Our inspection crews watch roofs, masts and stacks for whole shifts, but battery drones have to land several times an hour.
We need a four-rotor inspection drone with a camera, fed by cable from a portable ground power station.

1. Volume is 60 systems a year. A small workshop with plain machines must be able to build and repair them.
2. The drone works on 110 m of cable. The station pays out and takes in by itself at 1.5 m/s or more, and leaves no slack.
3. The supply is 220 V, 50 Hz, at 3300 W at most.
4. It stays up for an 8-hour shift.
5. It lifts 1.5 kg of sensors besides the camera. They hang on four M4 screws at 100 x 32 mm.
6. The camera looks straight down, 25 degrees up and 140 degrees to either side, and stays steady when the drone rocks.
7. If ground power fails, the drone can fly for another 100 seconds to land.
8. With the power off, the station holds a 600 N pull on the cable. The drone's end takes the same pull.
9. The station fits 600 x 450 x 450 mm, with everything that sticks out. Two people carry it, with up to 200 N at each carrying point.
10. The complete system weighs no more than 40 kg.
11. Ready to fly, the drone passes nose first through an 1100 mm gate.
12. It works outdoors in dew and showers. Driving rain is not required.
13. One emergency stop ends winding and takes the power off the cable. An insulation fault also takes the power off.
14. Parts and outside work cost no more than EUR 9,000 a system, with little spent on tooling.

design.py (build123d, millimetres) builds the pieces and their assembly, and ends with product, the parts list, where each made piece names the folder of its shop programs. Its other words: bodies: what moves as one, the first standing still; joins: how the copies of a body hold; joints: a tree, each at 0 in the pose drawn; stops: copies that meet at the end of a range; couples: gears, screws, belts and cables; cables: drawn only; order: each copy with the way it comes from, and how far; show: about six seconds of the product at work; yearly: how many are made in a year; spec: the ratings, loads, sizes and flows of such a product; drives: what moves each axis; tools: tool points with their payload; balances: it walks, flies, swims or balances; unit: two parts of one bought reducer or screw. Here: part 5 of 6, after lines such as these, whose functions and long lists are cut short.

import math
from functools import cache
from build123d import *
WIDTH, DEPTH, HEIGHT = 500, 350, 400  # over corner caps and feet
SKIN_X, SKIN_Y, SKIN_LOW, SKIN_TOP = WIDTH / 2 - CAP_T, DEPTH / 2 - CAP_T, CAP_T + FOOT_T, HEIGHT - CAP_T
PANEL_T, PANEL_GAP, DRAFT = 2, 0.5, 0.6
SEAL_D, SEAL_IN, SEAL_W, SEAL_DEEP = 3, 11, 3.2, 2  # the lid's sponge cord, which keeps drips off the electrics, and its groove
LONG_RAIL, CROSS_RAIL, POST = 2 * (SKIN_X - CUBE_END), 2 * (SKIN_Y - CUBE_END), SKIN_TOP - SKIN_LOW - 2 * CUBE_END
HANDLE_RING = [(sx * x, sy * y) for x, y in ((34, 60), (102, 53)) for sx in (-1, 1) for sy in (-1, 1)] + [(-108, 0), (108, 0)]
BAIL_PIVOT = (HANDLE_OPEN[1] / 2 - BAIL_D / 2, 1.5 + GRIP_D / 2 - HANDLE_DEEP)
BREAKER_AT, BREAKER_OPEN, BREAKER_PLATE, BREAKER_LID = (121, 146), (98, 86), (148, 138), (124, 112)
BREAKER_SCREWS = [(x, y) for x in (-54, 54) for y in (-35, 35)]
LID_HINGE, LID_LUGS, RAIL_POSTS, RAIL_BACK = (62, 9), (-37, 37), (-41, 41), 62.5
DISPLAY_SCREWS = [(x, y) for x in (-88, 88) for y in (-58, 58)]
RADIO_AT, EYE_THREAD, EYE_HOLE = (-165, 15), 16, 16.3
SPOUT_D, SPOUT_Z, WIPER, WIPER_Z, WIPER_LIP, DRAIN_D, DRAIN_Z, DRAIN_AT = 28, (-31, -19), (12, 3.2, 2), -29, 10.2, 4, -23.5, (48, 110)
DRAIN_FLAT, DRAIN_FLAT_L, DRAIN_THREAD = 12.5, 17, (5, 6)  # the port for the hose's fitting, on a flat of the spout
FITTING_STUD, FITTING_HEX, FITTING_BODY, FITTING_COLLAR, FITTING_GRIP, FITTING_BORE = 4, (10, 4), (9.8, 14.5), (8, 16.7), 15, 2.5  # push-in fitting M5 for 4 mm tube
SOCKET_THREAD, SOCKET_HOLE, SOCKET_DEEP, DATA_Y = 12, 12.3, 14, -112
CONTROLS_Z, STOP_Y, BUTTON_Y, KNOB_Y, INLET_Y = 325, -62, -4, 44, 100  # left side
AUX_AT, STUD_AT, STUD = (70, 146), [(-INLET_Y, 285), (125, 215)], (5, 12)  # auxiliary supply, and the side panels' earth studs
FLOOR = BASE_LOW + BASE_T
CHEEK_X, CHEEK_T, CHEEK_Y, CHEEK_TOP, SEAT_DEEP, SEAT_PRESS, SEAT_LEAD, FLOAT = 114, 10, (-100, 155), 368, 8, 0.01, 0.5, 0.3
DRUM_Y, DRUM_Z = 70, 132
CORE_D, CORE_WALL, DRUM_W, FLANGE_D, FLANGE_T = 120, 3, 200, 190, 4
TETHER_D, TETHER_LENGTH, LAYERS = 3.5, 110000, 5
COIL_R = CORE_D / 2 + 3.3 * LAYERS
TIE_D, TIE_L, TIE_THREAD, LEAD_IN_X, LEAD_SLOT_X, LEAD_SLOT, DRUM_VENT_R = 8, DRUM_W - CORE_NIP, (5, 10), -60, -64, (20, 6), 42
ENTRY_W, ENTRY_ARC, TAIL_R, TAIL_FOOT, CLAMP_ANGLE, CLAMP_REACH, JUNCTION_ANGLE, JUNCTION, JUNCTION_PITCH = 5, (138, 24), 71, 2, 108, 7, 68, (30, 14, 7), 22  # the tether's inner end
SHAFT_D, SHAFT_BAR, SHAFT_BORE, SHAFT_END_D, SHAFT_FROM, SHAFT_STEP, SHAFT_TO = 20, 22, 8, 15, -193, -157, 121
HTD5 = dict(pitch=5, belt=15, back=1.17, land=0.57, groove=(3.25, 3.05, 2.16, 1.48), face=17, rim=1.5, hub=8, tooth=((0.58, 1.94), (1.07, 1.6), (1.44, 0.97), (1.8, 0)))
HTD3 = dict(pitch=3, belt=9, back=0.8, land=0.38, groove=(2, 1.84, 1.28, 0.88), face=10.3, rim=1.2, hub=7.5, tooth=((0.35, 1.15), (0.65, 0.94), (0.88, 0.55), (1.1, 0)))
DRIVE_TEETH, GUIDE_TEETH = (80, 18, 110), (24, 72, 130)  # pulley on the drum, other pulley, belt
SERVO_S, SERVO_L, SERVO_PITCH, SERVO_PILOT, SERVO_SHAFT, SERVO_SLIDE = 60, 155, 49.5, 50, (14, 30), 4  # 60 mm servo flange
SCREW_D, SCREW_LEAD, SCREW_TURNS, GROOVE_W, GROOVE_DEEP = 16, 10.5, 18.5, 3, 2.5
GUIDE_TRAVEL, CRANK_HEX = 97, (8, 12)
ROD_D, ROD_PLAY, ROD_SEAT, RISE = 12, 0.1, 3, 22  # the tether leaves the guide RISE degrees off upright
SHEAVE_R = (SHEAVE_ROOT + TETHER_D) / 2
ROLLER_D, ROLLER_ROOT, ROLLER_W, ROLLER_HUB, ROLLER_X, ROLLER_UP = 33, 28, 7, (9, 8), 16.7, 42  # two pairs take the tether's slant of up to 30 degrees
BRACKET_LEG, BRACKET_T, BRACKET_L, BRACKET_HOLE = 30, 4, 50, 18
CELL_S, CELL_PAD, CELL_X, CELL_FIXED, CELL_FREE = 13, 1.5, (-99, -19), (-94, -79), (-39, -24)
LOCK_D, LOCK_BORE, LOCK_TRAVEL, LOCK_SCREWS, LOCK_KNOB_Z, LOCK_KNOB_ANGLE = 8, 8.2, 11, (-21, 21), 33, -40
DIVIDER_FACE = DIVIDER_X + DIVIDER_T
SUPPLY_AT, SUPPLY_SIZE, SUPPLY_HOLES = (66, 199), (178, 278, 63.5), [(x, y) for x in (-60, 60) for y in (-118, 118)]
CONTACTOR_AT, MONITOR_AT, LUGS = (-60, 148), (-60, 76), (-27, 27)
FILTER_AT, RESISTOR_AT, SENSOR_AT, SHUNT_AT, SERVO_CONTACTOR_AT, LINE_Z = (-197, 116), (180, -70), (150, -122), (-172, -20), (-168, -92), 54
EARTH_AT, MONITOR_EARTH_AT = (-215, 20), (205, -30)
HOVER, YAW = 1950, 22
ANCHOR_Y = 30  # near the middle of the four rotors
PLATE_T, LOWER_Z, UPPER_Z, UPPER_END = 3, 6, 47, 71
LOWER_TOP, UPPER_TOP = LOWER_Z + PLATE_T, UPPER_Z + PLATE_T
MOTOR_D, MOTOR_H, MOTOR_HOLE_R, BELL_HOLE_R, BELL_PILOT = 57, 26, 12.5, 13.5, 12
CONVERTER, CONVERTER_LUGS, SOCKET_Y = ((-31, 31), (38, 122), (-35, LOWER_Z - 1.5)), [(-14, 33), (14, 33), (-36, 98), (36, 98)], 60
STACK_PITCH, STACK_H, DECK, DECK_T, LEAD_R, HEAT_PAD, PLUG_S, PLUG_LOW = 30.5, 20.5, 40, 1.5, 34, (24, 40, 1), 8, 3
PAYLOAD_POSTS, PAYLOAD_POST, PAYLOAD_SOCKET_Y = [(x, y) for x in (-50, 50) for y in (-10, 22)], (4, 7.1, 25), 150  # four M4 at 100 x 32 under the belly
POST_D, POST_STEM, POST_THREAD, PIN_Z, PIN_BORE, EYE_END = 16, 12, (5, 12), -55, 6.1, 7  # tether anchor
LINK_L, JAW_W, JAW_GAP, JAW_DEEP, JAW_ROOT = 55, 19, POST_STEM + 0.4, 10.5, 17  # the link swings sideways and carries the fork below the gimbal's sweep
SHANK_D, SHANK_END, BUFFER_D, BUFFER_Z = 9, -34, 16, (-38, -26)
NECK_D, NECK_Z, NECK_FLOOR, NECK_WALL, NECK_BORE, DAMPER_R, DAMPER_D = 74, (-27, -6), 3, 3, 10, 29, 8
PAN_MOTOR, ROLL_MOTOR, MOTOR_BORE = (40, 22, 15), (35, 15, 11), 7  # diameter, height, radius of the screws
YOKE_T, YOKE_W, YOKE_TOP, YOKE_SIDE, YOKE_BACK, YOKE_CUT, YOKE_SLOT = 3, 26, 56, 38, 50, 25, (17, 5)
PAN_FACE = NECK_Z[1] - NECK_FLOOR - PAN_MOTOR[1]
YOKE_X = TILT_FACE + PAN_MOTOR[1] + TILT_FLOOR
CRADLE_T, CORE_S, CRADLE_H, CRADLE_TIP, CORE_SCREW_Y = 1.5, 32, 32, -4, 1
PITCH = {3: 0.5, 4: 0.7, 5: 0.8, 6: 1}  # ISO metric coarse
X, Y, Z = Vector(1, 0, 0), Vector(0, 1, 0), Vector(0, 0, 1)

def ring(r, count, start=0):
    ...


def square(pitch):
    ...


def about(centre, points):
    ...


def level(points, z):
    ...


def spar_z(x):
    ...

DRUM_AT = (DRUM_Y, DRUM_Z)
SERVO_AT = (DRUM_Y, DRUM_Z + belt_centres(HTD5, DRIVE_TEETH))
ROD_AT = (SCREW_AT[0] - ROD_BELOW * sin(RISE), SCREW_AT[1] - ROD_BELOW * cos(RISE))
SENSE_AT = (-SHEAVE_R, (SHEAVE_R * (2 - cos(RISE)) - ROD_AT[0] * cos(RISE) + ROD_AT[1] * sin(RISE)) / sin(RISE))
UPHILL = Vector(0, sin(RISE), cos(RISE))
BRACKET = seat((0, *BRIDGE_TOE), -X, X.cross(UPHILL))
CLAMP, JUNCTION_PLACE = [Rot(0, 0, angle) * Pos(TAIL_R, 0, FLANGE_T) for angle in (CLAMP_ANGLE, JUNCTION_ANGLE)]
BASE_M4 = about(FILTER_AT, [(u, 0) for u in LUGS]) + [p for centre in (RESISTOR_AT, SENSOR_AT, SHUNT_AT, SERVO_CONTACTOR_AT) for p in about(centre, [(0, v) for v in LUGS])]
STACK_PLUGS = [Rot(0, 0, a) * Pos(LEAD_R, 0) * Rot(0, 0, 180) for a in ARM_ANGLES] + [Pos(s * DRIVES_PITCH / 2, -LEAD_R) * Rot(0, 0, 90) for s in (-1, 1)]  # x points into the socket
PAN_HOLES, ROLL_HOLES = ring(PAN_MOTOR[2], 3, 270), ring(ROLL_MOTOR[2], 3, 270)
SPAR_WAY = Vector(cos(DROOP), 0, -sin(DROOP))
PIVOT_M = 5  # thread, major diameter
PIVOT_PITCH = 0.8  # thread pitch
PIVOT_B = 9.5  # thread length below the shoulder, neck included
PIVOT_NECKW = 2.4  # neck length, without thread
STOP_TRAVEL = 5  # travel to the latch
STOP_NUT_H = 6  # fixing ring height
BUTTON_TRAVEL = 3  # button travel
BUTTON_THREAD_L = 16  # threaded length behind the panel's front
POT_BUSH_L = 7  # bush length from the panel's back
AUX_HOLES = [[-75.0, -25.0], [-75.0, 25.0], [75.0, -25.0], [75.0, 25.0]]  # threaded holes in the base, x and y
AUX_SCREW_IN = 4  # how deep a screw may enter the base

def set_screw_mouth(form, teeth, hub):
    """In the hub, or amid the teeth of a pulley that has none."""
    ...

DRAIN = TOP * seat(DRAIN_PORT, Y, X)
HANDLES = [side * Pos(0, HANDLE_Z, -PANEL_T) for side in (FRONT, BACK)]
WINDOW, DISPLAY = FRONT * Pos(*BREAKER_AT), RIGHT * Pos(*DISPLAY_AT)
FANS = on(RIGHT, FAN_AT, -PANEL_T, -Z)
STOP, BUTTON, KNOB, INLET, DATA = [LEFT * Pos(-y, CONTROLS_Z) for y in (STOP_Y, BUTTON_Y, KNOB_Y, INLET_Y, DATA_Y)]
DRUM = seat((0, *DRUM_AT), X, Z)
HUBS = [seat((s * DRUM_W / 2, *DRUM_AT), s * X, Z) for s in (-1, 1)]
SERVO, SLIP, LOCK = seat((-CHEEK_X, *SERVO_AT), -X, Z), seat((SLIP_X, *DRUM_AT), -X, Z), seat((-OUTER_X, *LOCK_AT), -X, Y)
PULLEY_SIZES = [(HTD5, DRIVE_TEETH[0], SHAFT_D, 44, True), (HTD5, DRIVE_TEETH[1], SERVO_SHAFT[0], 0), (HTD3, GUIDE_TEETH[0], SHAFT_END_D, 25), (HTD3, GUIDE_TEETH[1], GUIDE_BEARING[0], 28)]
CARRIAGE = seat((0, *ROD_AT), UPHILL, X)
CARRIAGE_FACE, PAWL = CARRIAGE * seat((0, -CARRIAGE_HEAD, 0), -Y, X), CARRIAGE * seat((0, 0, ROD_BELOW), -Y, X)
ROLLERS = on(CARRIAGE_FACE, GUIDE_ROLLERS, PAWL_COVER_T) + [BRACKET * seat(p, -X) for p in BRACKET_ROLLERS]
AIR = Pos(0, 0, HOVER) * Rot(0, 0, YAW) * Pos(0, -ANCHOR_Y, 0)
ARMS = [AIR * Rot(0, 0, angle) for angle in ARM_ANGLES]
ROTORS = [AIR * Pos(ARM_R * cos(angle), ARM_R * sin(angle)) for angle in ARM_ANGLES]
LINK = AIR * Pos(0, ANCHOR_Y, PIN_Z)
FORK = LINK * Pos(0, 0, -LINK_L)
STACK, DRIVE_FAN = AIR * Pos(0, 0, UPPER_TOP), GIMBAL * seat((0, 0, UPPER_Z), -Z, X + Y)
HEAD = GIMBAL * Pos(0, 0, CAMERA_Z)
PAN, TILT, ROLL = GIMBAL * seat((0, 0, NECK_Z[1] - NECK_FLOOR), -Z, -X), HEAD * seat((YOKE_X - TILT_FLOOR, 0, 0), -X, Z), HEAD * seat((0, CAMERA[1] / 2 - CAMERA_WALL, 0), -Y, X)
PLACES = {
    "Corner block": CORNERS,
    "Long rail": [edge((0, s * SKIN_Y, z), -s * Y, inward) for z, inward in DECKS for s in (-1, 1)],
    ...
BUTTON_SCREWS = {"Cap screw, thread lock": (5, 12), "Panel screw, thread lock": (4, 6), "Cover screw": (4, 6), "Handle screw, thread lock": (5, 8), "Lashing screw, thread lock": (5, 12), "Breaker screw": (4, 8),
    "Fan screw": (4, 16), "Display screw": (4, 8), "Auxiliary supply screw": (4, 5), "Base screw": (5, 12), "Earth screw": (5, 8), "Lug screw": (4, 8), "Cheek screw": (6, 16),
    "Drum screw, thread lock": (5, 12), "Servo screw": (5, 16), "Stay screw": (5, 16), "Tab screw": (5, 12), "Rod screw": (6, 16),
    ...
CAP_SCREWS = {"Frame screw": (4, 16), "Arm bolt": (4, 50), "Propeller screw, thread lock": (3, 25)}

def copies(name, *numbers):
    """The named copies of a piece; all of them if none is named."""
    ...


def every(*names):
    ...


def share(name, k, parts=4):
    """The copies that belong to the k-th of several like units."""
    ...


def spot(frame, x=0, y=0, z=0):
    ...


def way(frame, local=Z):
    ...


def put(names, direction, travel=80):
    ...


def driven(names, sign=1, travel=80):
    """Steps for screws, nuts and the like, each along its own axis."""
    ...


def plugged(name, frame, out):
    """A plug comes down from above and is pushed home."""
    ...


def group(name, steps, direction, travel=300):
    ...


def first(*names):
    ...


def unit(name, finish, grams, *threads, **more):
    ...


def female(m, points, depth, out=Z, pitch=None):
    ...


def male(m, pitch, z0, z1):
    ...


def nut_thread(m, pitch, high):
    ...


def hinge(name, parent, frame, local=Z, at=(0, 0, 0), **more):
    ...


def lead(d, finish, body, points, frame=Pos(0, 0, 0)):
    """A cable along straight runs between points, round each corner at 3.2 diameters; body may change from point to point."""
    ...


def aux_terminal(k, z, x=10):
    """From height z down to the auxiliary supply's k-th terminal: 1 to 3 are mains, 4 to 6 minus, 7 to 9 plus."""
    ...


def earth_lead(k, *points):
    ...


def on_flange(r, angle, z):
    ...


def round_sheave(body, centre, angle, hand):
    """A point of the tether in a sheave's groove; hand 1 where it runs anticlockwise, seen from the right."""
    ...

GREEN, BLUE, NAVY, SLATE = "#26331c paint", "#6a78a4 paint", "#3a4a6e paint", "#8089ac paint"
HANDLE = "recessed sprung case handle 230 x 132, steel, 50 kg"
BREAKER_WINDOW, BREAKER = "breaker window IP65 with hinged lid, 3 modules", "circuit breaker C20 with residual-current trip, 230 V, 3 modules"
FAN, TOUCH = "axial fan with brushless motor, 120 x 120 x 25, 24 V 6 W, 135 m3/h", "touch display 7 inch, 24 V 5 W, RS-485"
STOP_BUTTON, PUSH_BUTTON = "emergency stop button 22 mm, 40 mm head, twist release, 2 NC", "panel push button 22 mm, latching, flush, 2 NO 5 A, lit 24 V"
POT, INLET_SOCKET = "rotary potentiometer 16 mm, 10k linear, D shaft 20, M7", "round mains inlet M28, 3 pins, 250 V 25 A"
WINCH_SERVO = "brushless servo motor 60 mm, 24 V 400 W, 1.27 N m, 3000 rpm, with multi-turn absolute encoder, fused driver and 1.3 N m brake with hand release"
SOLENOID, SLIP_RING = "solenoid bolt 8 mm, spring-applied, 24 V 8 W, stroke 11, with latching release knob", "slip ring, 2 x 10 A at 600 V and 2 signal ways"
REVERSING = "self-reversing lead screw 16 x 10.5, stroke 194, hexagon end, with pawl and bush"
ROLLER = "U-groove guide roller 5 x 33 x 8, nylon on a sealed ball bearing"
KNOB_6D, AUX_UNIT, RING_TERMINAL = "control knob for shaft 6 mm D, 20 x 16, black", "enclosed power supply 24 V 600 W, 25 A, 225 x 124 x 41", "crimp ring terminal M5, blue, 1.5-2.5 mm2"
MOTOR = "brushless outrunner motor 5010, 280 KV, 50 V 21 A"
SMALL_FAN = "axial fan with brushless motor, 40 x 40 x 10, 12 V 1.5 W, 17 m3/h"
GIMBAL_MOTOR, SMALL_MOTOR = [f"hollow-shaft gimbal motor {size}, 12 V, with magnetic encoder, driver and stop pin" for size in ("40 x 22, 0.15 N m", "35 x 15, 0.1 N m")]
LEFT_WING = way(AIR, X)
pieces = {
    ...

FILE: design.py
    **{name: {"bought": f"ISO7380 M{m}x{length}", "finish": "stainless steel"} for name, (m, length) in BUTTON_SCREWS.items()},
    **{name: {"bought": f"ISO4762 M{m}x{length}"} for name, (m, length) in CAP_SCREWS.items()},
    **{name: {"bought": "ISO7380 M4x6", "finish": "blackened steel"} for name in ("Cover screw", "Fairlead screw")}, "Earth stud": {"bought": "STUD M5x12", "finish": GREEN},
    "Pawl cover screw": {"bought": "ISO10642 M4x10", "finish": "stainless steel"},
    "Set screw, thread lock": {"bought": "ISO4026 M4x5"}, "Camera cover screw": {"bought": "TAPPING 2.9x9.5"}, "Cheek dowel": {"bought": "ISO2338 6x16"},
    "Fan nut": {"bought": "ISO10511 M4"}, "Arm nut": {"bought": "ISO10511 M4"}, "Anchor nut": {"bought": "ISO7040 M5"}, "Earth nut": {"bought": "ISO7040 M5"},
    "Leg insert": {"bought": "INSERT M3x6"}, "Board standoff": {"bought": "STANDOFF M3x8"}, "Payload standoff": {"bought": "STANDOFF M4x25"},
    **{f"{name} bearing {part} ring": {"bought": f"BEARING {size}"} for name, size in (("Drum", 6004), ("Guide", 6000)) for part in ("inner", "outer")},
    "Drum key": unit("parallel key DIN6885 A 6 x 6 x 20, steel C45", "steel", 5),
    "Divider spacer": unit("aluminium round spacer M5 x 8, plain, outside 10", "aluminium", 1.2),
    "Cap spacer": unit("aluminium round spacer M5 x 2, plain, outside 10, self-adhesive", "aluminium", 0.3),
    **{name: unit(f"EPDM sponge cord {SEAL_D} mm, {length:g} long", "black foam", 2, material="foam") for name, length in (("Long lid seal", LONG_RAIL), ("Cross lid seal", CROSS_RAIL))},
    "Drain fitting": unit("push-in pneumatic fitting M5, 4 mm tube, straight, 10 bar", "nickel", 7.7, male(DRAIN_THREAD[0], PITCH[DRAIN_THREAD[0]], 0, -FITTING_STUD), material="brass"),
    "Keeper pin": unit("slotted spring pin ISO 8752 4 x 30", "steel", 1.9, material="spring steel"),
    "Snap bush": unit("nylon snap bush for a 10 mm hole", "black plastic", 0.2, material="PA6"),
    "Plug bush": unit("nylon snap bush for a 14 mm hole", "black plastic", 0.3, material="PA6"),
    "Spar pin": unit("slotted spring pin ISO 8752 3 x 6, stainless", "stainless steel", 0.2, material="stainless spring steel 301"),
    "Arm sleeve": unit("aluminium round spacer M4 x 38, plain, outside 6", "aluminium", 1.5), "Motor sleeve": unit("flanged compression limiter M3 x 4.5, aluminium, knurled to 5.3", "aluminium", 0.2),
    "Anchor bolt": unit("shoulder screw 6 x 20, M5, ISO 7379, 12.9", "blackened steel", 8.2, male(PIVOT_M, PIVOT_PITCH, -PIVOT_NECKW, -PIVOT_B), material="alloy steel 12.9"),
    "Tether buffer": unit("rubber cable stop 16 x 12 for a 9 mm shank", "black rubber", 2, material="rubber EPDM"),
    "Battery plug": unit("keyed anti-spark battery plug, 2 poles, 90 A", "yellow plastic", 7, material="PA6"), "Motor plug": unit("keyed right-angle plug, 3 poles, 30 A", "yellow plastic", 2),
    "Supply plug": unit("keyed right-angle plug, 1 pole, 90 A", "yellow plastic", 3), "Thermal pad": unit("thermal pad 24 x 40 x 1, 6 W/m K, self-adhesive", "grey rubber", 3, material="silicone"),
    "Payload socket": unit("panel socket M12, A-coded, 60 V 4 A, IP67", "nickel", 14, male(SOCKET_THREAD, 1, -9, 0)),
    "Drive fan frame": unit(SMALL_FAN, "black plastic", 10), "Drive fan impeller": unit(SMALL_FAN, "dark grey plastic", 6), "Compass": unit("three-axis compass module, 5 V", "black plastic", 2),
    "Handle dish": unit(HANDLE, "#1d2024 paint", 380, female(5, level(HANDLE_RING, 0), 7), material="steel"),
    "Handle bail": unit(HANDLE, "black rubber", 140, material="steel"),
    "Breaker frame": unit(BREAKER_WINDOW, "white plastic", 120, female(4, level(BREAKER_SCREWS, 0), 7, -Z), female(4, [(x, 0, -RAIL_BACK) for x in RAIL_POSTS], 9, -Z), material="PC V0"),
    "Breaker lid": unit(BREAKER_WINDOW, "#3d3438 clear", 65, material="PC V0"), "Breaker lid catch": unit(BREAKER_WINDOW, "white plastic", 2, material="PC V0"),
    "Breaker": unit(BREAKER, "dark grey plastic", 330), "Breaker toggle": unit(BREAKER, "red plastic", 5), "Breaker screw cap": unit(BREAKER_WINDOW, "black plastic", 0.2, material="PC V0"),
    "DIN rail": unit("top-hat rail EN 60715, 35 x 7.5 x 96", "zinc steel", 33, material="steel"),
    "Fan frame": unit(FAN, "black plastic", 90), "Fan impeller": unit(FAN, "dark grey plastic", 60),
    "Fan guard": unit("wire fan guard 120 mm", "chrome", 45, material="steel"),
    "Display": unit(TOUCH, "#55585a plastic", 420, female(4, level(DISPLAY_SCREWS, 0), 7, -Z)), "Display glass": unit(TOUCH, "#6f6c7a paint", 60, material="glass"),
    "Guide roller": unit(ROLLER, "white plastic", 8, material="PA6"), "Roller bearing": unit(ROLLER, "steel", 2.7, material="steel"),
    "Data socket": unit("panel socket M12, X-coded, Ethernet, IP67", "nickel", 14, male(SOCKET_THREAD, 1, -9, 0)), "Socket nut": unit("panel nut M12 x 1", "nickel", 2, nut_thread(SOCKET_THREAD, 1, 3)),
    "Tether clamp": unit("nylon P-clip for 3.5 mm cable, M3", "black plastic", 0.3, material="PA6"), "Drum terminal": unit("covered terminal block, 2 poles, 600 V 16 A, for aluminium and copper", "grey plastic", 7),
    "Coil thermistor": unit("surface thermistor NTC 10k, 150 C", "black plastic", 1),
    "Ground radio": unit("video and telemetry radio 2.4 GHz with Ethernet, in a flat antenna puck M16, 5 V 2.5 W", "white plastic", 35, male(EYE_THREAD, 1.5, -16, 0)),
    "Eye nut": unit("panel nut M16 x 1.5", "nickel", 6, nut_thread(EYE_THREAD, 1.5, 4)),
    "Stop button body": unit(STOP_BUTTON, "yellow plastic", 14, male(22, 1.5, -13, -0.5)), "Stop button head": unit(STOP_BUTTON, "red plastic", 14),
    "Stop button nut": unit(STOP_BUTTON, "grey plastic", 4, female(22, [(0, 0, -PANEL_T)], STOP_NUT_H, pitch=1.5)), "Stop button contacts": unit(STOP_BUTTON, "grey plastic", 28),
    "High-voltage switch": unit(PUSH_BUTTON, "stainless steel", 28.8, male(22, 1, -BUTTON_THREAD_L, 0)), "High-voltage button": unit(PUSH_BUTTON, "stainless steel", 4.8),
    "Button nut": unit(PUSH_BUTTON, "nickel", 5, female(22, [(0, 0, -PANEL_T)], 3, pitch=1)), "Potentiometer shaft": unit(POT, "aluminium", 1.9),
    "Tension potentiometer": unit(POT, "zinc steel", 6.5, male(7, 0.75, 1, POT_BUSH_L)), "Potentiometer nut": unit(POT, "nickel", 0.8, female(7, [(0, 0, 4.5)], 2.5, pitch=0.75)),
    "Tension knob": unit(KNOB_6D, "black plastic", 3), "Knob mark": unit(KNOB_6D, "white plastic", 0.003),
    "Mains inlet": unit(INLET_SOCKET, "nickel", 70, male(28, 1.5, -14, 0)), "Inlet nut": unit(INLET_SOCKET, "nickel", 12, nut_thread(28, 1.5, 4)),
    "Auxiliary supply": unit(AUX_UNIT, "aluminium", 980, female(4, level(AUX_HOLES, 0), AUX_SCREW_IN, -Z)), "Terminal cover": unit(AUX_UNIT, "clear", 2.6, material="PC"),
    "Main supply": unit("power supply 220 V AC to 400 V DC, 3000 W, 7.5 A, with fans and fuse", "aluminium", 4000, female(4, level(SUPPLY_HOLES, 0), 6, -Z)),
    "Line filter": unit("mains line filter 250 V 20 A", "zinc steel", 260), "Bleed resistor": unit("cement resistor 47 kOhm 15 W with mounting foot", "white plastic", 25, material="ceramic"),
    "Current sensor": unit("isolated Hall current sensor 10 A, 12 mm window, 5 V", "blue plastic", 40), "Shunt regulator": unit("shunt regulator 26 V with brake resistor, 50 W, 150 W for a minute", "black anodised", 90),
    "Contactor": unit("DC contactor 750 V 50 A, coil 24 V 6 W", "black plastic", 190), "Insulation monitor": unit("insulation monitor 600 V DC with relay output", "light grey plastic", 90),
    "Earth terminal": unit(RING_TERMINAL, "tin", 0.76), "Earth sleeve": unit(RING_TERMINAL, "blue plastic", 0.09), "Earth washer": {"bought": "ISO7089 M5"},
    "Tether coil": unit("tether cable 3.5 mm, 113 m, aluminium alloy cores in ETFE, 600 V 8 A 150 C, aramid braid 1500 N", "#4a4a48 plastic", 2050, material="cord"),
    "Winch servo": unit(WINCH_SERVO, "black paint", 1450, female(5, level(square(SERVO_PITCH), 0), 8)), "Winch servo rotor": unit(WINCH_SERVO, "steel", 400),
    **{name: unit(f"timing pulley HTD {form['pitch']}M, {teeth} teeth, {form['belt']} mm belt, bore {bore}", "aluminium", grams, female(4, [set_screw_mouth(form, teeth, hub)], set_screw_mouth(form, teeth, hub)[1] - bore / 2, Y),
                  material="aluminium 6061")
       for name, grams, (form, teeth, bore, hub, *_) in zip(("Drum pulley", "Servo pulley", "Take-off pulley", "Guide pulley"), (680, 22, 14, 130), PULLEY_SIZES)},
    **{name: unit(f"timing belt HTD {form['pitch']}M, {form['belt']} wide, endless, {form['pitch'] * teeth[2]} long, {teeth[2]} teeth", "black rubber", grams, material="rubber", flexible=True)
       for name, form, teeth, grams in (("Drive belt", HTD5, DRIVE_TEETH, 28), ("Guide belt", HTD3, GUIDE_TEETH, 8))},
    "Lock solenoid": unit(SOLENOID, "zinc steel", 160), "Lock bolt": unit(SOLENOID, "steel", 32, material="steel"),
    "Slip ring rotor": unit(SLIP_RING, "aluminium", 60, female(4, [(0, 14, 6)], 6.5, Y)), "Slip ring stator": unit(SLIP_RING, "black anodised", 150),
    "Guide screw": unit(REVERSING, "steel", 325, material="steel C45"), "Guide pawl": unit(REVERSING, "bronze", 10, material="phosphor bronze"),
    "Pawl bush": unit(REVERSING, "steel", 4.5, material="steel C45"),
    "Load cell": unit("bar load cell 30 kg, 2 mV/V", "aluminium", 32, female(5, [(x, 0, 0) for x in CELL_FIXED], CELL_S + CELL_PAD, -Y), female(5, [(x, 2 * CELL_PAD + CELL_S, 0) for x in CELL_FREE], CELL_S + CELL_PAD, Y)),
    "Converter": unit("DC-DC converter 400 V to 50 V, 3000 W peak, with settable current limit, fuse, filter and fan", "black anodised", 480, [{"male": True, "d": 14, "pitch": 1, "from": [0, SOCKET_Y, CONVERTER[2][0] - 10], "to": [0, SOCKET_Y, CONVERTER[2][0] - 2]}]),
    "Tether plug": unit("keyed round plug M14, 2 pins, 600 V 10 A", "nickel", 16, nut_thread(14, 1, 6)),
    "Fork terminal": unit("potted fork terminal for 3.5 mm cable, 1500 N", "stainless steel", 30, material="stainless steel 316"),
    "Battery": unit("lithium polymer backup battery 44.4 V 1.8 Ah, 60 C, with protection board, thermistor, 0.5 A charger and remote switch", "blue plastic", 580),
    "Battery strap": unit("hook-and-loop battery strap 20 mm", "black fabric", 4, material="fabric", flexible=True),
    "Flight stack": unit("flight controller with gyro and barometer on four 40 A motor drivers, 75 V, with heat spreader and 12 V 4 A output", "#1c1c22 plastic", 55),
    "Satellite receiver": unit("satellite receiver, 5 V", "#b9a98a plastic", 12), "Air radio": unit("telemetry and video radio 2.4 GHz, 5 V 2 W", "black plastic", 22),
    "Air antenna": unit("printed dipole antenna 2.4 GHz, 40 x 8, self-adhesive, with coaxial lead and MMCX plug", "black plastic", 1.5, material="FR4"),
    "Motor base": unit(MOTOR, "black anodised", 25, female(3, level(ring(MOTOR_HOLE_R, 4), 0), 4, -Z), material="aluminium 7075"),
    "Motor windings": unit(MOTOR, "copper", 82, material="copper on silicon steel"),
    "Motor bell": unit(MOTOR, NAVY, 66, female(3, level(ring(BELL_HOLE_R, 3), MOTOR_H), 5.8), material="aluminium and steel"),
    **{"Propeller " + hand: unit("carbon propeller 300 x 140 mm, " + hand, "#30343f plastic", 24, material="carbon composite") for hand in ("CW", "CCW")},
    "Gimbal damper": unit("rubber buffer mount 8 x 12 M3, two tapped holes", "black rubber", 2, female(3, [(0, 0, 0)], 5, -Z), female(3, [(0, 0, LOWER_Z - NECK_Z[1])], 5)),
    "Gimbal motor stator": unit(GIMBAL_MOTOR, "black anodised", 55, female(3, level(PAN_HOLES, 0), 6, -Z)), "Gimbal motor rotor": unit(GIMBAL_MOTOR, SLATE, 30, female(3, level(PAN_HOLES, PAN_MOTOR[1]), 5.8)),
    "Roll motor stator": unit(SMALL_MOTOR, "black anodised", 30, female(3, level(ROLL_HOLES, 0), 6, -Z)), "Roll motor rotor": unit(SMALL_MOTOR, "black anodised", 18, female(3, level(ROLL_HOLES, ROLL_MOTOR[1]), 5.8)),
    "Cable bush": unit("nylon flanged bush for a 7 mm hole", "black plastic", 0.1, material="PA6"),
    "Lens window": unit("coated glass window 26 x 2", "#262a48 clear", 3, material="glass"), "Rangefinder": unit("laser rangefinder module, 9 to 36 V", "#262a48 plastic", 5),
    "Camera core": unit("zoom camera module with gyro, 4 W", "black plastic", 85, *[female(3, [(s * CORE_S / 2, CORE_SCREW_Y, 0)], 6, s * X) for s in (-1, 1)]),
}

PROPELLERS = ["Propeller CCW-1", "Propeller CW-1", "Propeller CCW-2", "Propeller CW-2"]
FOUR = (1, 2, 3, 4)
bodies = {
    "station": ["Base plate-1"],
    "drum": every("Drum shaft", "Drum core", "Tether coil", "Drum hub", "Drum flange", "Drum key", "Tie rod", "Drum screw, thread lock", "Shaft spacer", "Drum bearing inner ring", "Drum pulley", "Take-off pulley", "Slip ring rotor",
                  "Tether clamp", "Drum terminal", "Tail screw, thread lock", "Coil thermistor") + copies("Set screw, thread lock", 1, 3, 5),
    "servo": ["Winch servo rotor-1", "Servo pulley-1", "Set screw, thread lock-2"],
    "guide screw": every("Guide screw", "Guide pulley", "Guide bearing inner ring") + ["Set screw, thread lock-4"],
    "guide": every("Guide carriage", "Guide pawl", "Pawl bush", "Pawl cover", "Pawl cover screw", "Keeper pin") + share("Roller bearing", 1, 2) + share("Roller screw, thread lock", 1, 2),
    **{f"roller {k}": [f"Guide roller-{k}"] for k in FOUR},
    "guide sheave": ["Sheave-1"], "sensing sheave": ["Sheave-2"], "drum lock": ["Lock bolt-1"],
    **{f"fan {k}": [f"Fan impeller-{k}"] for k in (1, 2)}, **{f"handle {k}": [f"Handle bail-{k}"] for k in (1, 2)},
    "breaker lid": every("Breaker lid", "Breaker lid catch"),
    "stop button": ["Stop button head-1"], "high-voltage button": ["High-voltage button-1"], "tension knob": every("Potentiometer shaft", "Tension knob", "Knob mark"),
    "aircraft": every("Lower plate", "Upper plate", "Canopy", "Belly", "Converter", "Battery", "Battery pad", "Battery strap", "Shell screw, thread lock", "Converter screw, thread lock", "Changeover board", "Flight stack", "Receiver deck", "Stack screw, thread lock",
                      "Satellite receiver", "Air radio", "Air antenna", "Anchor post", "Anchor screw, thread lock", "Tether plug", "Arm root", "Arm", "Motor pod", "Leg", "Spar", "Arm bolt", "Arm nut", "Leg insert",
                      "Leg screw, thread lock", "Motor base", "Motor windings", "Motor screw, thread lock", "Gimbal damper", "Damper screw, thread lock", "Gimbal base", "Snap bush", "Plug bush", "Battery plug", "Motor plug", "Supply plug",
                      "Drive fan frame", "Drive fan screw, thread lock", "Thermal pad", "Compass", "Payload standoff", "Payload socket", "Spar pin", "Arm sleeve", "Motor sleeve")
    + ["Socket nut-2"] + share("Board standoff", 2, 2) + share("Board screw, thread lock", 2, 2) + ["Gimbal motor stator-1"] + share("Gimbal screw, thread lock", 1, 3),
    "drive fan": ["Drive fan impeller-1"],
    "anchor link": ["Anchor link-1", "Anchor bolt-1", "Anchor nut-1"], "anchor fork": ["Fork terminal-1", "Tether buffer-1", "Anchor bolt-2", "Anchor nut-2"],
    **{f"rotor {k}": [PROPELLERS[k - 1]] + [copy for name in ("Motor bell", "Propeller adapter", "Adapter screw, thread lock", "Propeller cap", "Propeller screw, thread lock") for copy in share(name, k)] for k in FOUR},
    "pan": ["Gimbal motor rotor-1", "Yoke-1", "Cable bush-1", "Tilt housing-1", "Gimbal motor stator-2"] + share("Gimbal screw, thread lock", 2, 3) + share("Tilt screw, thread lock", 1, 2),
    "tilt": every("Camera housing", "Camera cover", "Camera cover screw", "Lens window", "Rangefinder", "Roll motor stator") + ["Gimbal motor rotor-2"] + share("Tilt screw, thread lock", 2, 2) + share("Gimbal screw, thread lock", 3, 3),
    "roll": every("Roll motor rotor", "Camera cradle", "Camera core", "Cradle screw, thread lock"),
}


def frame_screws(corners, direction):
    """Those screws of the corner blocks that go in along the direction, or against it."""
    return driven([f"Frame screw-{3 * c + k + 1}" for c in corners for k in range(3) if abs(Vector(way(PLACES["Frame screw"][3 * c + k])).dot(direction)) > 0.9])


def deck_frame(k):
    """The bottom (0) or the top (1) of the case's frame."""
    def side(name, n):
        blocks = [4 * k + 2 * n, 4 * k + 2 * n + 1]
        return [first(f"Long rail-{2 * k + n + 1}"), put(f"Corner block-{blocks[0] + 1}", -X), put(f"Corner block-{blocks[1] + 1}", X), *frame_screws(blocks, X)]
    return [*side("front", 0), put(copies("Cross rail", 2 * k + 1, 2 * k + 2), Y), *group(f"rear rail {k + 1}", side("rear", 1), Y), *frame_screws(range(4 * k, 4 * k + 4), Y)]


def handle_steps(k, inward):
    return [put([f"Handle dish-{k}", f"Handle bail-{k}"], inward), *driven(share("Handle screw, thread lock", k, 2))]


def earth_steps(k, inward):
    return [put(f"Earth stud-{k}", -inward), put(f"Earth washer-{k + 1}", inward), put([f"Earth terminal-{k + 1}", f"Earth sleeve-{k + 1}"], inward), put(f"Earth nut-{k}", inward)]


def bearings(k, direction):
    return [put([f"{name} bearing {part} ring-{k}" for part in ("inner", "outer")], direction) for name in ("Drum", "Guide")]


def roller_steps(k):
    return [*[put([f"Guide roller-{n}", f"Roller bearing-{n}"], way(ROLLERS[n - 1]), 30) for n in (2 * k - 1, 2 * k)], *driven(share("Roller screw, thread lock", k, 2), travel=30)]


def arm_steps(k):
    outward = way(ARMS[k - 1], SPAR_WAY)
    return [first(f"Arm root-{k}"), put(f"Spar-{k}", outward), put(f"Arm-{k}", outward, 400), put(f"Motor pod-{k}", outward), *driven(share("Spar pin", k) + share("Arm sleeve", k) + share("Leg insert", k) + share("Motor sleeve", k)),
            put([f"Motor {part}-{k}" for part in ("base", "windings", "bell")], Z), *driven(share("Motor screw, thread lock", k)), put(f"Leg-{k}", -Z), *driven(share("Leg screw, thread lock", k), travel=200)]


# The slip ring's leads are laid through the shaft while the drum is open. The tether's bare end is threaded from the fairlead down to its clamp and terminal,
# which the drive cheek's lower window leaves in reach; here it is wound on at the bench
drum_steps = [
    first("Drum shaft-1"), put(copies("Drum key", 2, 3), Z), put("Drum hub-1", -X, 150), put("Drum flange-1", -X, 150), put(copies("Tie rod"), X, 250), *driven(share("Drum screw, thread lock", 1, 2)),
    *group("drum core", [first("Drum core-1"), put("Coil thermistor-1", X, 120)], X), put("Drum hub-2", X), put("Drum flange-2", X), *driven(share("Drum screw, thread lock", 2, 2)), put("Shaft spacer-1", -X, 150), put("Shaft spacer-2", X),
    put(["Drum terminal-1", "Tether clamp-1"], -X), *driven(copies("Tail screw, thread lock")), {"put": ["Tether coil-1"], "in_place": "wound"}]
bridge_steps = [
    first("Sensor bridge-1"), put("Roller bracket-1", UPHILL), *driven(copies("Bracket screw"), travel=30), *roller_steps(2),
    put("Load cell-1", Y), *driven(copies("Load cell screw", 1, 2)), put("Sheave bracket-1", Y), *driven(copies("Load cell screw", 3, 4)),
    put("Sheave-2", Z), put("Sheave axle-1", X), *driven(["Axle screw, thread lock-1"])]
divider_steps = [
    first("Divider-1"), put(share("Board standoff", 1, 2), -X), put("Main supply-1", X), *driven(copies("Main supply screw")), put(["Contactor-1", "Insulation monitor-1"], X), *driven(copies("Lug screw", 11, 12, 13, 14)),
    put("Controller board-1", X), *driven(share("Board screw, thread lock", 1, 2))]
winch_steps = [
    first("Drive cheek-1"), put(copies("Cheek dowel"), -Z), *bearings(1, X), put("Slip ring stay-1", -X), *driven(["Stay screw-1"]), put(["Lock solenoid-1", "Lock bolt-1"], -X), *driven(copies("Lug screw", 15, 16)),
    *group("drum", drum_steps, X, 400), put("Guide screw-1", X, 400), put(copies("Guide rod"), X), *driven(share("Rod screw", 1, 2)),
    *group("carriage", [first("Guide carriage-1"), put("Sheave-1", -UPHILL, 100), put("Keeper pin-1", X)], X), put(["Guide pawl-1", "Pawl bush-1"], way(PAWL)),
    put("Pawl cover-1", way(PAWL)), *driven(copies("Pawl cover screw")), *roller_steps(1),
    put(["Winch servo-1", "Winch servo rotor-1"], X), *driven(copies("Servo screw")), *group("sensor", bridge_steps, X), *driven(share("Bridge screw", 1, 2)),
    *group("supply side", [first("Supply cheek-1"), *bearings(2, -X)], X), *driven(share("Rod screw", 2, 2) + share("Bridge screw", 2, 2)),
    put("Shaft spacer-3", -X), put("Drum key-1", Z, 100), put(["Drum pulley-1", "Servo pulley-1"], -X), *driven(copies("Set screw, thread lock", 1, 2)), {"put": ["Drive belt-1"], "in_place": "wound"},
    put(["Take-off pulley-1", "Guide pulley-1"], -X), *driven(copies("Set screw, thread lock", 3, 4), travel=100), {"put": ["Guide belt-1"], "in_place": "wound"},
    put(["Slip ring rotor-1", "Slip ring stator-1"], -X), *driven(["Set screw, thread lock-5", "Tab screw-1"], travel=100),
    put(copies("Divider spacer"), X), *group("electrics", divider_steps, X), *driven(copies("Divider screw"))]
chassis_steps = [
    first("Base plate-1"), put(["Line filter-1", "Bleed resistor-1", "Current sensor-1", "Shunt regulator-1", "Contactor-2"] + copies("Earth washer", 1, 4), Z),
    *[put([f"Earth terminal-{k}", f"Earth sleeve-{k}"], Z) for k in (1, 4)], *driven(copies("Lug screw")[:len(BASE_M4)] + copies("Earth screw")),
    *group("winch", winch_steps, Z), *driven(copies("Cheek screw"))]
front_steps = [
    first("Front panel-1"), *handle_steps(1, Y), put(every("Breaker frame", "Breaker lid", "Breaker lid catch", "Breaker screw cap"), -Y), *driven(copies("Breaker screw", 1, 2, 3, 4)),
    *group("breaker", [first("DIN rail-1"), put(["Breaker-1", "Breaker toggle-1"], X)], Y, 100), *driven(copies("Breaker screw", 5, 6))]
fan_steps = [
    first("Fan panel-1"), *earth_steps(2, -X), put(["Display-1", "Display glass-1"], X), *driven(copies("Display screw")),
    *[step for k in (1, 2) for step in (
        put([f"Fan frame-{k}", f"Fan impeller-{k}"], -X), put(f"Fan guard-{k}", X), put(share("Fan nut", k, 2)[0::2], -Z, 20), put(share("Fan nut", k, 2)[1::2], Z, 20), *driven(share("Fan screw", k, 2)))]]
control_steps = [
    first("Control panel-1"), *earth_steps(1, X), put(["Stop button body-1", "Stop button head-1"], -X), put(["High-voltage switch-1", "High-voltage button-1"], -X), put(["Mains inlet-1", "Data socket-1"], -X),
    put(["Tension potentiometer-1", "Potentiometer shaft-1"], X), put(["Stop button nut-1", "Button nut-1", "Inlet nut-1", "Socket nut-1"], X), put("Potentiometer nut-1", -X), put("Stop button contacts-1", X),
    put(["Tension knob-1", "Knob mark-1"], -X), put("Filter mat-1", X), put(["Auxiliary supply-1", "Terminal cover-1"], X), *driven(copies("Auxiliary supply screw"))]
camera_steps = [
    first("Camera housing-1"), put(["Lens window-1", "Rangefinder-1"], way(AIR, -Y)), put(["Gimbal motor stator-2", "Gimbal motor rotor-2"], LEFT_WING), *driven(share("Tilt screw, thread lock", 2, 2), travel=120),
    *group("core", [first("Roll motor stator-1", "Roll motor rotor-1"), put("Camera cradle-1", way(AIR, -Y)), *driven(copies("Cradle screw, thread lock", 1, 2, 3)), put("Camera core-1", way(AIR, -Y)), *driven(copies("Cradle screw, thread lock", 4, 5))], way(AIR, -X), 100),
    *driven(share("Gimbal screw, thread lock", 3, 3)), put("Camera cover-1", way(AIR, -X)), *driven(copies("Camera cover screw")), put("Tilt housing-1", LEFT_WING)]
gimbal_steps = [
    first("Gimbal base-1"), put(["Gimbal motor stator-1", "Gimbal motor rotor-1"], -Z), *driven(share("Gimbal screw, thread lock", 1, 3)), put(copies("Gimbal damper"), Z), *driven(share("Damper screw, thread lock", 2, 2)),
    put("Yoke-1", -Z), *driven(share("Gimbal screw, thread lock", 2, 3)), *group("camera", camera_steps, way(AIR, -Y)), *driven(share("Tilt screw, thread lock", 1, 2)), put("Cable bush-1", LEFT_WING)]
top_deck_steps = [
    first("Upper plate-1"), put(share("Snap bush", 2, 2) + every("Plug bush", "Thermal pad"), Z), put(every("Drive fan frame", "Drive fan impeller"), -Z), put("Anchor post-1", -Z),
    *driven(every("Anchor screw, thread lock", "Drive fan screw, thread lock")), put("Flight stack-1", Z), put("Receiver deck-1", Z), *driven(copies("Stack screw, thread lock")), put(["Satellite receiver-1", "Air radio-1"], Z)]
# All six ring lugs are screwed to the changeover board while it lies open; what is fitted later is plugged in from above.
aircraft_steps = [
    first("Lower plate-1"), put(share("Snap bush", 1, 2) + every("Battery pad", "Payload standoff", "Compass"), Z), put(share("Board standoff", 2, 2), -Z), put("Changeover board-1", Z), *driven(share("Board screw, thread lock", 2, 2)),
    put("Converter-1", -Z), *driven(copies("Converter screw, thread lock")),
    *[step for k in FOUR for step in group(f"arm {k}", arm_steps(k), Z)], *group("top deck", top_deck_steps, Z), *driven(copies("Arm bolt")), *driven(copies("Arm nut")),
    *[plugged(copy, STACK * plug, -X) for copy, plug in zip(every("Motor plug", "Supply plug"), STACK_PLUGS)],
    put("Battery-1", Z), {"put": ["Battery strap-1"], "in_place": "tied"}, plugged("Battery plug-1", AIR, -Y),
    *group("belly", [first("Belly-1"), put("Payload socket-1", -Z), put(["Socket nut-2", *copies("Air antenna")], Z)], -Z, 100), *driven(share("Shell screw, thread lock", 1, 2)), put("Anchor link-1", -Z), *driven(["Anchor bolt-1", "Anchor nut-1"], travel=32),
    *group("gimbal", gimbal_steps, -Z), *driven(share("Damper screw, thread lock", 1, 2)), put("Canopy-1", Z), *driven(share("Shell screw, thread lock", 2, 2)),
    put(copies("Propeller adapter"), Z), *driven(copies("Adapter screw, thread lock")), put(PROPELLERS, Z), put(copies("Propeller cap"), Z), *driven(copies("Propeller screw, thread lock")),
    put(["Fork terminal-1", "Tether plug-1"], -Z), put("Tether buffer-1", -Z), *driven(["Anchor bolt-2", "Anchor nut-2"])]

LEAD_Z, JUMPER_Z = spar_z(LEAD_R), PIN_Z - LINK_L + (BUFFER_Z[1] - JAW_ROOT) / 2
ENTRY_R, TAIL_UP, THERMISTOR_R, DRIVER_Z = (CORE_D + ENTRY_W) / 2, (TETHER_D + TAIL_FOOT) / 2, CORE_D / 2 - CORE_WALL - 1.5, SERVO_AT[1] + SERVO_S / 2 + 10
STUD_IN, STUD_OUT = about(SERVO_CONTACTOR_AT, [(-10, 0), (10, 0)])
PAN_LEAD_Z, SIDE_LEAD_X, BACK_LEAD_Y = PAN_FACE - 2.2, YOKE_X + YOKE_T + 4, YOKE_BACK + YOKE_T + 2.5
SUPPLY_TOP = SUPPLY_AT[1] + SUPPLY_SIZE[1] / 2 + 10

product = {
    "name": "Tethered inspection quadcopter with ground power station",
    "yearly": 60,
    "balances": True,  # the aircraft flies; the station stands by itself
    "pieces": pieces,
    "bodies": bodies,

    "joins": [
        *[[f"Foot pad-{k}", f"Corner cap-{k}", "glue"] for k in FOUR], ["Filter mat-1", "Control panel-1", "glue"], ["Tension knob-1", "Potentiometer shaft-1", "press"],
        *[[copy, "Drive cheek-1", "press"] for copy in copies("Cheek dowel")],
        *[[f"{name} bearing outer ring-{k}", side, "press"] for name in ("Drum", "Guide") for k, side in ((1, "Drive cheek-1"), (2, "Supply cheek-1"))],
        # The inner rings are a push fit, and the spacers and shoulders locate them
        *[[f"{name} bearing inner ring-{k}", shaft, "press"] for name, shaft in (("Drum", "Drum shaft-1"), ("Guide", "Guide screw-1")) for k in (1, 2)],
        ["Coil thermistor-1", "Drum core-1", "glue"], ["Pawl bush-1", "Guide carriage-1", "press"], ["Keeper pin-1", "Guide carriage-1", "press"],
        # Earth studs and standoffs are self-clinching; the leg inserts and motor sleeves are set with heat, and drawn without their knurls
        ["Earth stud-1", "Control panel-1", "press"], ["Earth stud-2", "Fan panel-1", "press"], *[[spacer, cube, "glue"] for spacer, cube in zip(copies("Cap spacer"), copies("Corner block"))],
        *[[copy, plate, "press"] for k, plate in ((1, "Divider-1"), (2, "Lower plate-1")) for copy in share("Board standoff", k, 2)],
        *[[f"Spar-{k}", f"{name}-{k}", "glue"] for k in FOUR for name in ("Arm root", "Arm", "Motor pod")], *[[f"Arm-{k}", f"Arm root-{k}", "glue"] for k in FOUR],
        *[[copy, f"Motor pod-{k}", "press"] for k in FOUR for copy in share("Leg insert", k) + share("Motor sleeve", k)],
        ["Satellite receiver-1", "Receiver deck-1", "glue"], ["Air radio-1", "Upper plate-1", "glue"],  # on foam tape
        *[[copy, "Belly-1", "glue"] for copy in copies("Air antenna")],
        ["Battery pad-1", "Lower plate-1", "glue"], ["Cable bush-1", "Yoke-1", "glue"],
        ["Battery strap-1", "Battery-1", "tie"], ["Battery strap-1", "Lower plate-1", "tie"],  # it closes by hook and loop
        *[[copy, "Lower plate-1", "snap"] for copy in share("Snap bush", 1, 2)], *[[copy, "Upper plate-1", "snap"] for copy in share("Snap bush", 2, 2) + copies("Plug bush")],
        *[[copy, "Flight stack-1", "press"] for copy in every("Motor plug", "Supply plug")], ["Battery plug-1", "Battery-1", "press"],
        *[[copy, f"{name}-{k}", "press"] for k in FOUR for copy, end in zip(share("Spar pin", k), ("Arm root", "Motor pod")) for name in ("Spar", end)],
        *[[copy, f"Arm root-{k}", "glue"] for k in FOUR for copy in share("Arm sleeve", k)],
        *[[copy, "Lower plate-1", "press"] for copy in copies("Payload standoff")],
        ["Compass-1", "Lower plate-1", "glue"], ["Thermal pad-1", "Upper plate-1", "glue"], ["Tether buffer-1", "Fork terminal-1", "glue"],
        ["Lens window-1", "Camera housing-1", "glue"], ["Rangefinder-1", "Camera housing-1", "glue"]],
    "joints": [
        hinge("drum", "station", DRUM), hinge("servo", "station", SERVO, -Z), hinge("guide screw", "station", PLACES["Guide screw"][0]),
        {"name": "guide", "type": "slide", "on": "station", "moves": "guide", "at": [0, *ROD_AT], "axis": [1, 0, 0], "range": [-GUIDE_TRAVEL, GUIDE_TRAVEL]},
        hinge("guide sheave", "guide", PLACES["Sheave"][0]), hinge("sensing sheave", "station", PLACES["Sheave"][1]),
        *[hinge(f"roller {k}", "guide" if k < 3 else "station", ROLLERS[k - 1]) for k in FOUR],
        {"name": "drum lock", "type": "slide", "on": "station", "moves": "drum lock", "at": spot(LOCK), "axis": [1, 0, 0], "range": [0, LOCK_TRAVEL]},
        *[hinge(f"fan {k}", "station", FANS[k - 1]) for k in (1, 2)],
        # A spring inside each handle folds its bail flat, and a catch keeps the breaker's lid shut
        *[hinge(f"handle {k}", "station", HANDLES[k - 1], -X, (0, *BAIL_PIVOT), range=[0, 90], holds_by="hand") for k in (1, 2)],
        hinge("breaker lid", "station", WINDOW, -X, (0, *LID_HINGE), range=[0, 135], holds_by="hand"),
        *[{"name": name, "type": "slide", "on": "station", "moves": name, "at": spot(frame), "axis": [1, 0, 0], "range": [0, travel]}
          for name, frame, travel in (("stop button", STOP, STOP_TRAVEL), ("high-voltage button", BUTTON, BUTTON_TRAVEL))],
        hinge("tension knob", "station", KNOB, -Z, range=[-150, 150]),
        # The tether's value counts downward, so that winding in is positive. Of its 113 m, five turns stay on the drum ahead of the clamp; the servo's absolute encoder keeps the count.
        # The aircraft doesn't hang on it but flies freely above the outlet, here plumb and level, while the drum keeps 5 to 30 N on the cable
        {"name": "tether", "type": "cord", "on": "station", "moves": "aircraft", "at": [0, 0, SKIN_TOP], "axis": [0, 0, 1], "range": [HOVER - TETHER_LENGTH, HOVER - HEIGHT - 250]},
        *[hinge(f"rotor {k}", "aircraft", ROTORS[k - 1], Z if k % 2 else -Z) for k in FOUR],
        hinge("drive fan", "aircraft", DRIVE_FAN),
        hinge("anchor link", "aircraft", LINK, Y, range=[-80, 80], holds_by="load"), hinge("anchor fork", "anchor link", FORK, X, range=[-60, 90], holds_by="load"),
        hinge("pan", "aircraft", PAN, -Z, range=[-160, 160]), hinge("tilt", "pan", HEAD, X, range=[-30, 90]), hinge("roll", "tilt", HEAD, Y, range=[-40, 40])],
    "stops": [{"joint": f"handle {k}", "at": at, "between": [f"Handle bail-{k}", f"Handle dish-{k}"]} for k in (1, 2) for at in (0, 90)] + [{"joint": "breaker lid", "at": 0, "between": ["Breaker lid-1", "Breaker frame-1"]}],
    "couples": [
        {"follows": "servo", "drive": "drum", "between": ["Servo pulley-1", "Drum pulley-1"], "belt": "Drive belt-1"},
        {"follows": "guide screw", "drive": "drum", "between": ["Guide pulley-1", "Take-off pulley-1"], "belt": "Guide belt-1"},
        # The guide turns back at each end of its screw; the ratio is that of one stroke
        {"follows": "guide", "drive": "guide screw", "ratio": -SCREW_LEAD / 360, "between": ["Guide pawl-1", "Guide screw-1"], "unit": True},
        {"follows": "tether", "drive": "drum", "ratio": math.radians(COIL_R - TETHER_D / 2), "drum": "Tether coil-1"}],  # the top layer's ratio for all five
    "drives": [
        {"joint": "drum", "by": ["Winch servo-1", "Winch servo rotor-1"], "rated": 5.3, "peak": 12, "speed": 1900, "brake": True},  # beyond that the lock bolt holds the drum, up to 45 N m
        {"joint": "drum lock", "by": ["Lock solenoid-1", "Lock bolt-1"], "rated": 8, "peak": 15, "speed": 100},
        *[{"joint": f"fan {k}", "by": [f"Fan frame-{k}", f"Fan impeller-{k}"], "rated": 0.008, "peak": 0.015, "speed": 13800} for k in (1, 2)],
        {"joint": "drive fan", "by": ["Drive fan frame-1", "Drive fan impeller-1"], "rated": 0.0005, "peak": 0.001, "speed": 48000},
        *[{"joint": f"rotor {k}", "by": [f"Motor base-{k}", f"Motor bell-{k}"], "rated": 0.55, "peak": 0.7, "speed": 65400} for k in FOUR],  # 29 and 37 N of thrust each
        *[{"joint": name, "by": [f"Gimbal motor stator-{k}", f"Gimbal motor rotor-{k}"], "rated": 0.15, "peak": 0.3, "speed": 90} for k, name in ((1, "pan"), (2, "tilt"))],
        {"joint": "roll", "by": ["Roll motor stator-1", "Roll motor rotor-1"], "rated": 0.1, "peak": 0.2, "speed": 90}],
    "tools": [{"on": "Lower plate-1", "at": spot(AIR, 0, sum(y for _, y in PAYLOAD_POSTS) / 4, LOWER_TOP - PAYLOAD_POST[2]), "payload_kg": 1.5},  # amid the ends of its four standoffs
              {"on": "Camera core-1", "at": spot(HEAD, 0, -28, 0), "payload_kg": 0}],
    # Rails and what hangs on them:
    #   220 V AC 16 A: inlet, line filter, breaker, then the main and the auxiliary supply.
    #     Earth goes from the inlet to its own screw in the base plate and its stud in the control panel, and on from the main supply to the fan panel's stud; bare rebates bond the other panels to the frame.
    #   400 V DC 7.5 A: main supply, contactor, slip ring, hollow shaft, drum terminal, tether, plug, converter, and back past the insulation monitor, which has an earth screw of its own.
    #     The bleed resistor lies across the monitor's two line terminals, on the tether's side of the contactor.
    #     Stop button, high-voltage switch, the monitor's relay and the controller's output lie in series with the contactor's coil and the main supply's enable input: each alone cuts both.
    #   24 V DC 25 A: auxiliary supply to the controller (2 A) and, through the second contactor, to the winch servo with its own driver, encoder and brake.
    #     The driver draws 22 A at most: rated torque at full speed takes 10 A, and the peak is there up to 1400 degrees a second.
    #     The stop button's first contact holds that contactor, its second feeds the 400 V chain and the lock solenoid. Fans and display have outputs of their own.
    #     That contactor's coil returns by the shunt regulator's minus lead. A capacitor on the controller keeps the lock's bolt drawn for half a second, so that the brake stops the drum first.
    #     The shunt regulator, on the servo's side of the contactor, takes up the 75 W that the servo feeds back during the 45 s of the fastest climb.
    #   5 V 0.7 A from the controller: load cell, current sensor, tension knob, radio, and through the slip ring the coil's thermistor. Servo and display share RS-485.
    #     At 80 C in the coil the tension goes to its least, at 110 C the aircraft is called down. Video and flight commands pass between the radio and the data socket.
    #   50 V DC, 24 A at take-off, 41 A with payload, all the tether and 15 N of tension, 84 A in bursts: the converter (capped at 41 A until the input test sets the final figure), and beyond that or when the tether fails the battery
    #     through two transistors worked as a diode, to the changeover board with its 85 A terminals; from there by 6 mm2 leads to the four drivers (21 A each at most), whose leads run in the spars,
    #     and through a 2 A fuse to the payload socket. Tension and hanging tether together are kept under 40 N, and must be eased further when a hover at the converter's cap draws on the battery; it is held at 49 V and flies for two minutes.
    #     The drivers let the rotors slow by their own drag, and feed nothing back.
    #   12 V 4 A from the flight stack: its fan, the three gimbal motors (each with driver and encoder) and the camera, whose video it passes on to the radio.
    #     It also gives 5 V to receiver, compass and radio, reads both voltages and, by the battery's thin lead, works its remote switch and charger.
    #     Two coaxial leads join the radio to its antennas in the belly; they are plugged in from above once the belly is on.
    # Each black mains lead and each motor lead has three cores, the tether two, and the grey leads as many as their plugs have (in the gimbal four and a video coax).
    "cables": [
        {"d": TETHER_D, "finish": "#4a4a48 plastic", "through": [
            ["station", [0, DRUM_Y, DRUM_Z - COIL_R - TETHER_D / 2], [0, -1, 0]], round_sheave("guide", ROD_AT, 270, -1), round_sheave("guide", ROD_AT, 215, -1), round_sheave("guide", ROD_AT, 180 - RISE, -1),
            ["guide", spot(CARRIAGE, 0, -SHEAVE_R, ROLLER_UP), list(UPHILL)], ["station", spot(BRACKET, -ROLLER_HUB[1] / 2, BRACKET_HOLE), list(UPHILL)], round_sheave("station", SENSE_AT, -RISE, 1), round_sheave("station", SENSE_AT, 0, 1), ["station", [0, 0, SKIN_TOP], [0, 0, 1]],
            ["anchor fork", spot(FORK, z=SHANK_END), [0, 0, 1]]]},
        lead(TETHER_D, "#4a4a48 plastic", ["anchor fork"] * 2 + ["aircraft"] * 3,  # a slack loop from the fork to the plug
             [(0, ANCHOR_Y + SHANK_D / 2, JUMPER_Z), (0, 96, JUMPER_Z), (0, 96, -102), (0, SOCKET_Y, -86), (0, SOCKET_Y, CONVERTER[2][0] - 36)], AIR),
        lead(TETHER_D, "#4a4a48 plastic", "drum", [on_flange(ENTRY_R, sum(ENTRY_ARC), -TETHER_D / 2), on_flange(ENTRY_R + 1, ENTRY_ARC[0] - 2, FLANGE_T + TAIL_UP), spot(CLAMP, -CLAMP_REACH, 14, TAIL_UP),
                                                   spot(CLAMP, -CLAMP_REACH, -18, TAIL_UP), spot(JUNCTION_PLACE, -4, JUNCTION[0] / 2, TAIL_UP)], HUBS[0]),
        lead(TETHER_D, "orange plastic", "drum", [(SHAFT_FROM, *DRUM_AT), (LEAD_IN_X, *DRUM_AT), (LEAD_IN_X, DRUM_Y, DRUM_Z + DRUM_VENT_R), spot(HUBS[0], DRUM_VENT_R, 0, FLANGE_T + TAIL_UP),
                                                  *[spot(HUBS[0] * JUNCTION_PLACE, -4, -JUNCTION[0] / 2 - gap, TAIL_UP) for gap in (18, 0)]]),
        lead(1.2, "grey plastic", "drum", [(2.6, 0, SHAFT_FROM), (2.6, 0, LEAD_SLOT_X - 4), (30, 4, LEAD_SLOT_X - 4), (THERMISTOR_R, 0, -30), (THERMISTOR_R, 0, -7)], DRUM),
        lead(DRAIN_D, "clear", "station", [spot(DRAIN, z=FITTING_COLLAR[1] - FITTING_GRIP), spot(DRAIN, z=FITTING_COLLAR[1] + 3 * DRAIN_D),
                                           (0, 135, 360), (0, 135, 245), (DRAIN_AT[0], 158, 190), (DRAIN_AT[0], 158, 60), (*DRAIN_AT, 35), (*DRAIN_AT, SKIN_LOW)]),  # the wiper's drain hose
        lead(8, "black rubber", "station", [spot(INLET, z=-28), (-187, INLET_Y, CONTROLS_Z), (-187, 125, 250), (-187, 125, FLOOR + 40)]),
        earth_lead(0, spot(INLET, 0, -7, -28), (-204, INLET_Y, CONTROLS_Z - 7), (-204, 150, 280), (-222, 140, 90), (-222, 58, 70), (EARTH_AT[0], 58, FLOOR + 3)),
        earth_lead(1, spot(INLET, 7, 0, -28), (-204, INLET_Y - 7, CONTROLS_Z), (-204, 52, 300), (-241, 52, STUD_AT[0][1])),
        earth_lead(2, (184, 22, SUPPLY_TOP), (184, 22, 360), (208, STUD_AT[1][0], 360), (208, STUD_AT[1][0], 165), (241, STUD_AT[1][0], 165)),
        earth_lead(3, (DIVIDER_FACE + 30, -60, MONITOR_AT[1] + 11), (214, -60, MONITOR_AT[1] + 11), (214, -80, 60), (MONITOR_EARTH_AT[0], -80, FLOOR + 3)),
        lead(8, "black rubber", "station", [(FILTER_AT[0], FILTER_AT[1] - 34, 40), (FILTER_AT[0], -136, 40), (BREAKER_AT[0], -136, 40), (BREAKER_AT[0], -136, BREAKER_AT[1] - 41)]),
        lead(8, "black rubber", "station", [(139, -148, BREAKER_AT[1] + 41), (139, -148, 378), (184, 10, 378), (184, 10, SUPPLY_TOP)]),
        lead(6, "black rubber", "station", [(103, -146, BREAKER_AT[1] + 41), (103, -146, 226), (-195, -146, 226), (-195, -135, 294), *aux_terminal(2, 294)]),
        lead(5, "orange plastic", "station", [(150, 43, SUPPLY_TOP), (150, 43, 368), (208, -50, 368), (208, -50, CONTACTOR_AT[1]), (DIVIDER_FACE + 52, -50, CONTACTOR_AT[1])]),
        lead(5, "orange plastic", "station", [(DIVIDER_FACE + 52, -70, CONTACTOR_AT[1]), (208, -70, CONTACTOR_AT[1]), (208, SENSOR_AT[1], LINE_Z), (-196, SENSOR_AT[1], LINE_Z),
                                              (-196, -16, LINE_Z), (-208, 20, LINE_Z), (-208, DRUM_Y, LINE_Z), (-208, DRUM_Y, DRUM_Z - 27)]),
        lead(5, "orange plastic", "station", [(150, 57, SUPPLY_TOP), (150, 57, 368), (207, 57, 368), (207, 57, MONITOR_AT[1] - 11), (207, -46, MONITOR_AT[1] - 11), (DIVIDER_FACE + 30, -46, MONITOR_AT[1] - 11)]),
        lead(5, "orange plastic", "station", [(DIVIDER_FACE + 30, -58, MONITOR_AT[1] - 11), (198, -58, MONITOR_AT[1] - 11), (198, -124, 76), (-194, -124, 76), (-198, 15, 76), (-201, 15, DRUM_Z), (-201, DRUM_Y - 27, DRUM_Z)]),
        lead(3, "orange plastic", "station", [(DIVIDER_FACE + 50, -70, CONTACTOR_AT[1] - 4.5), (DIVIDER_FACE + 50, -70, MONITOR_AT[1] + 11), (DIVIDER_FACE + 30, -70, MONITOR_AT[1] + 11)]),
        lead(3, "orange plastic", "station", [(DIVIDER_FACE + 30, -70, MONITOR_AT[1] - 11), (RESISTOR_AT[0], -70, MONITOR_AT[1] - 11), (*RESISTOR_AT, FLOOR + 16)]),
        lead(3, "orange plastic", "station", [(DIVIDER_FACE + 30, -75, MONITOR_AT[1] + 11), (RESISTOR_AT[0], -75, MONITOR_AT[1] + 11), (RESISTOR_AT[0], RESISTOR_AT[1] - 15, FLOOR + 16)]),
        lead(3, "red plastic", "station", [*aux_terminal(9, 285)[::-1], (-183, STOP_Y - 8, 285), (-183, STOP_Y - 8, CONTROLS_Z), spot(STOP, 8, 0, -47)]),
        lead(3, "grey plastic", "station", [spot(STOP, 0, 12, -47), (-136, STOP_Y, CONTROLS_Z + 12), (-136, STUD_OUT[1], 280), (-136, STUD_OUT[1], FLOOR + 20), (SERVO_CONTACTOR_AT[0] + 19.5, STUD_OUT[1], FLOOR + 20)]),
        lead(5, "red plastic", "station", [*aux_terminal(8, 276)[::-1], (*STUD_IN, 276), (*STUD_IN, FLOOR + 52)]),
        lead(5, "red plastic", "station", [(*STUD_OUT, FLOOR + 52), (*STUD_OUT, 250), (STUD_OUT[0], 5, 250), (75, 5, 250), (75, DRUM_Y, DRIVER_Z), (SERVO_L - CHEEK_X, DRUM_Y, DRIVER_Z)]),
        lead(5, "black plastic", "station", [*aux_terminal(5, 276)[::-1], (-172, -50, 276), (-172, 14, 244), (62, 14, 244), (62, DRUM_Y - 14, DRIVER_Z), (SERVO_L - CHEEK_X, DRUM_Y - 14, DRIVER_Z)]),
        lead(3, "red plastic", "station", [(STUD_OUT[0], SHUNT_AT[1], FLOOR + 30), (STUD_OUT[0], SHUNT_AT[1], FLOOR + 49), (STUD_OUT[0], STUD_OUT[1] + 4.5, FLOOR + 49)]),
        lead(3, "black plastic", "station", [(-182, SHUNT_AT[1], FLOOR + 30), (-182, SHUNT_AT[1], 75), (-192, SHUNT_AT[1], 110), (-192, SHUNT_AT[1], 285), *aux_terminal(4, 285, 6)]),
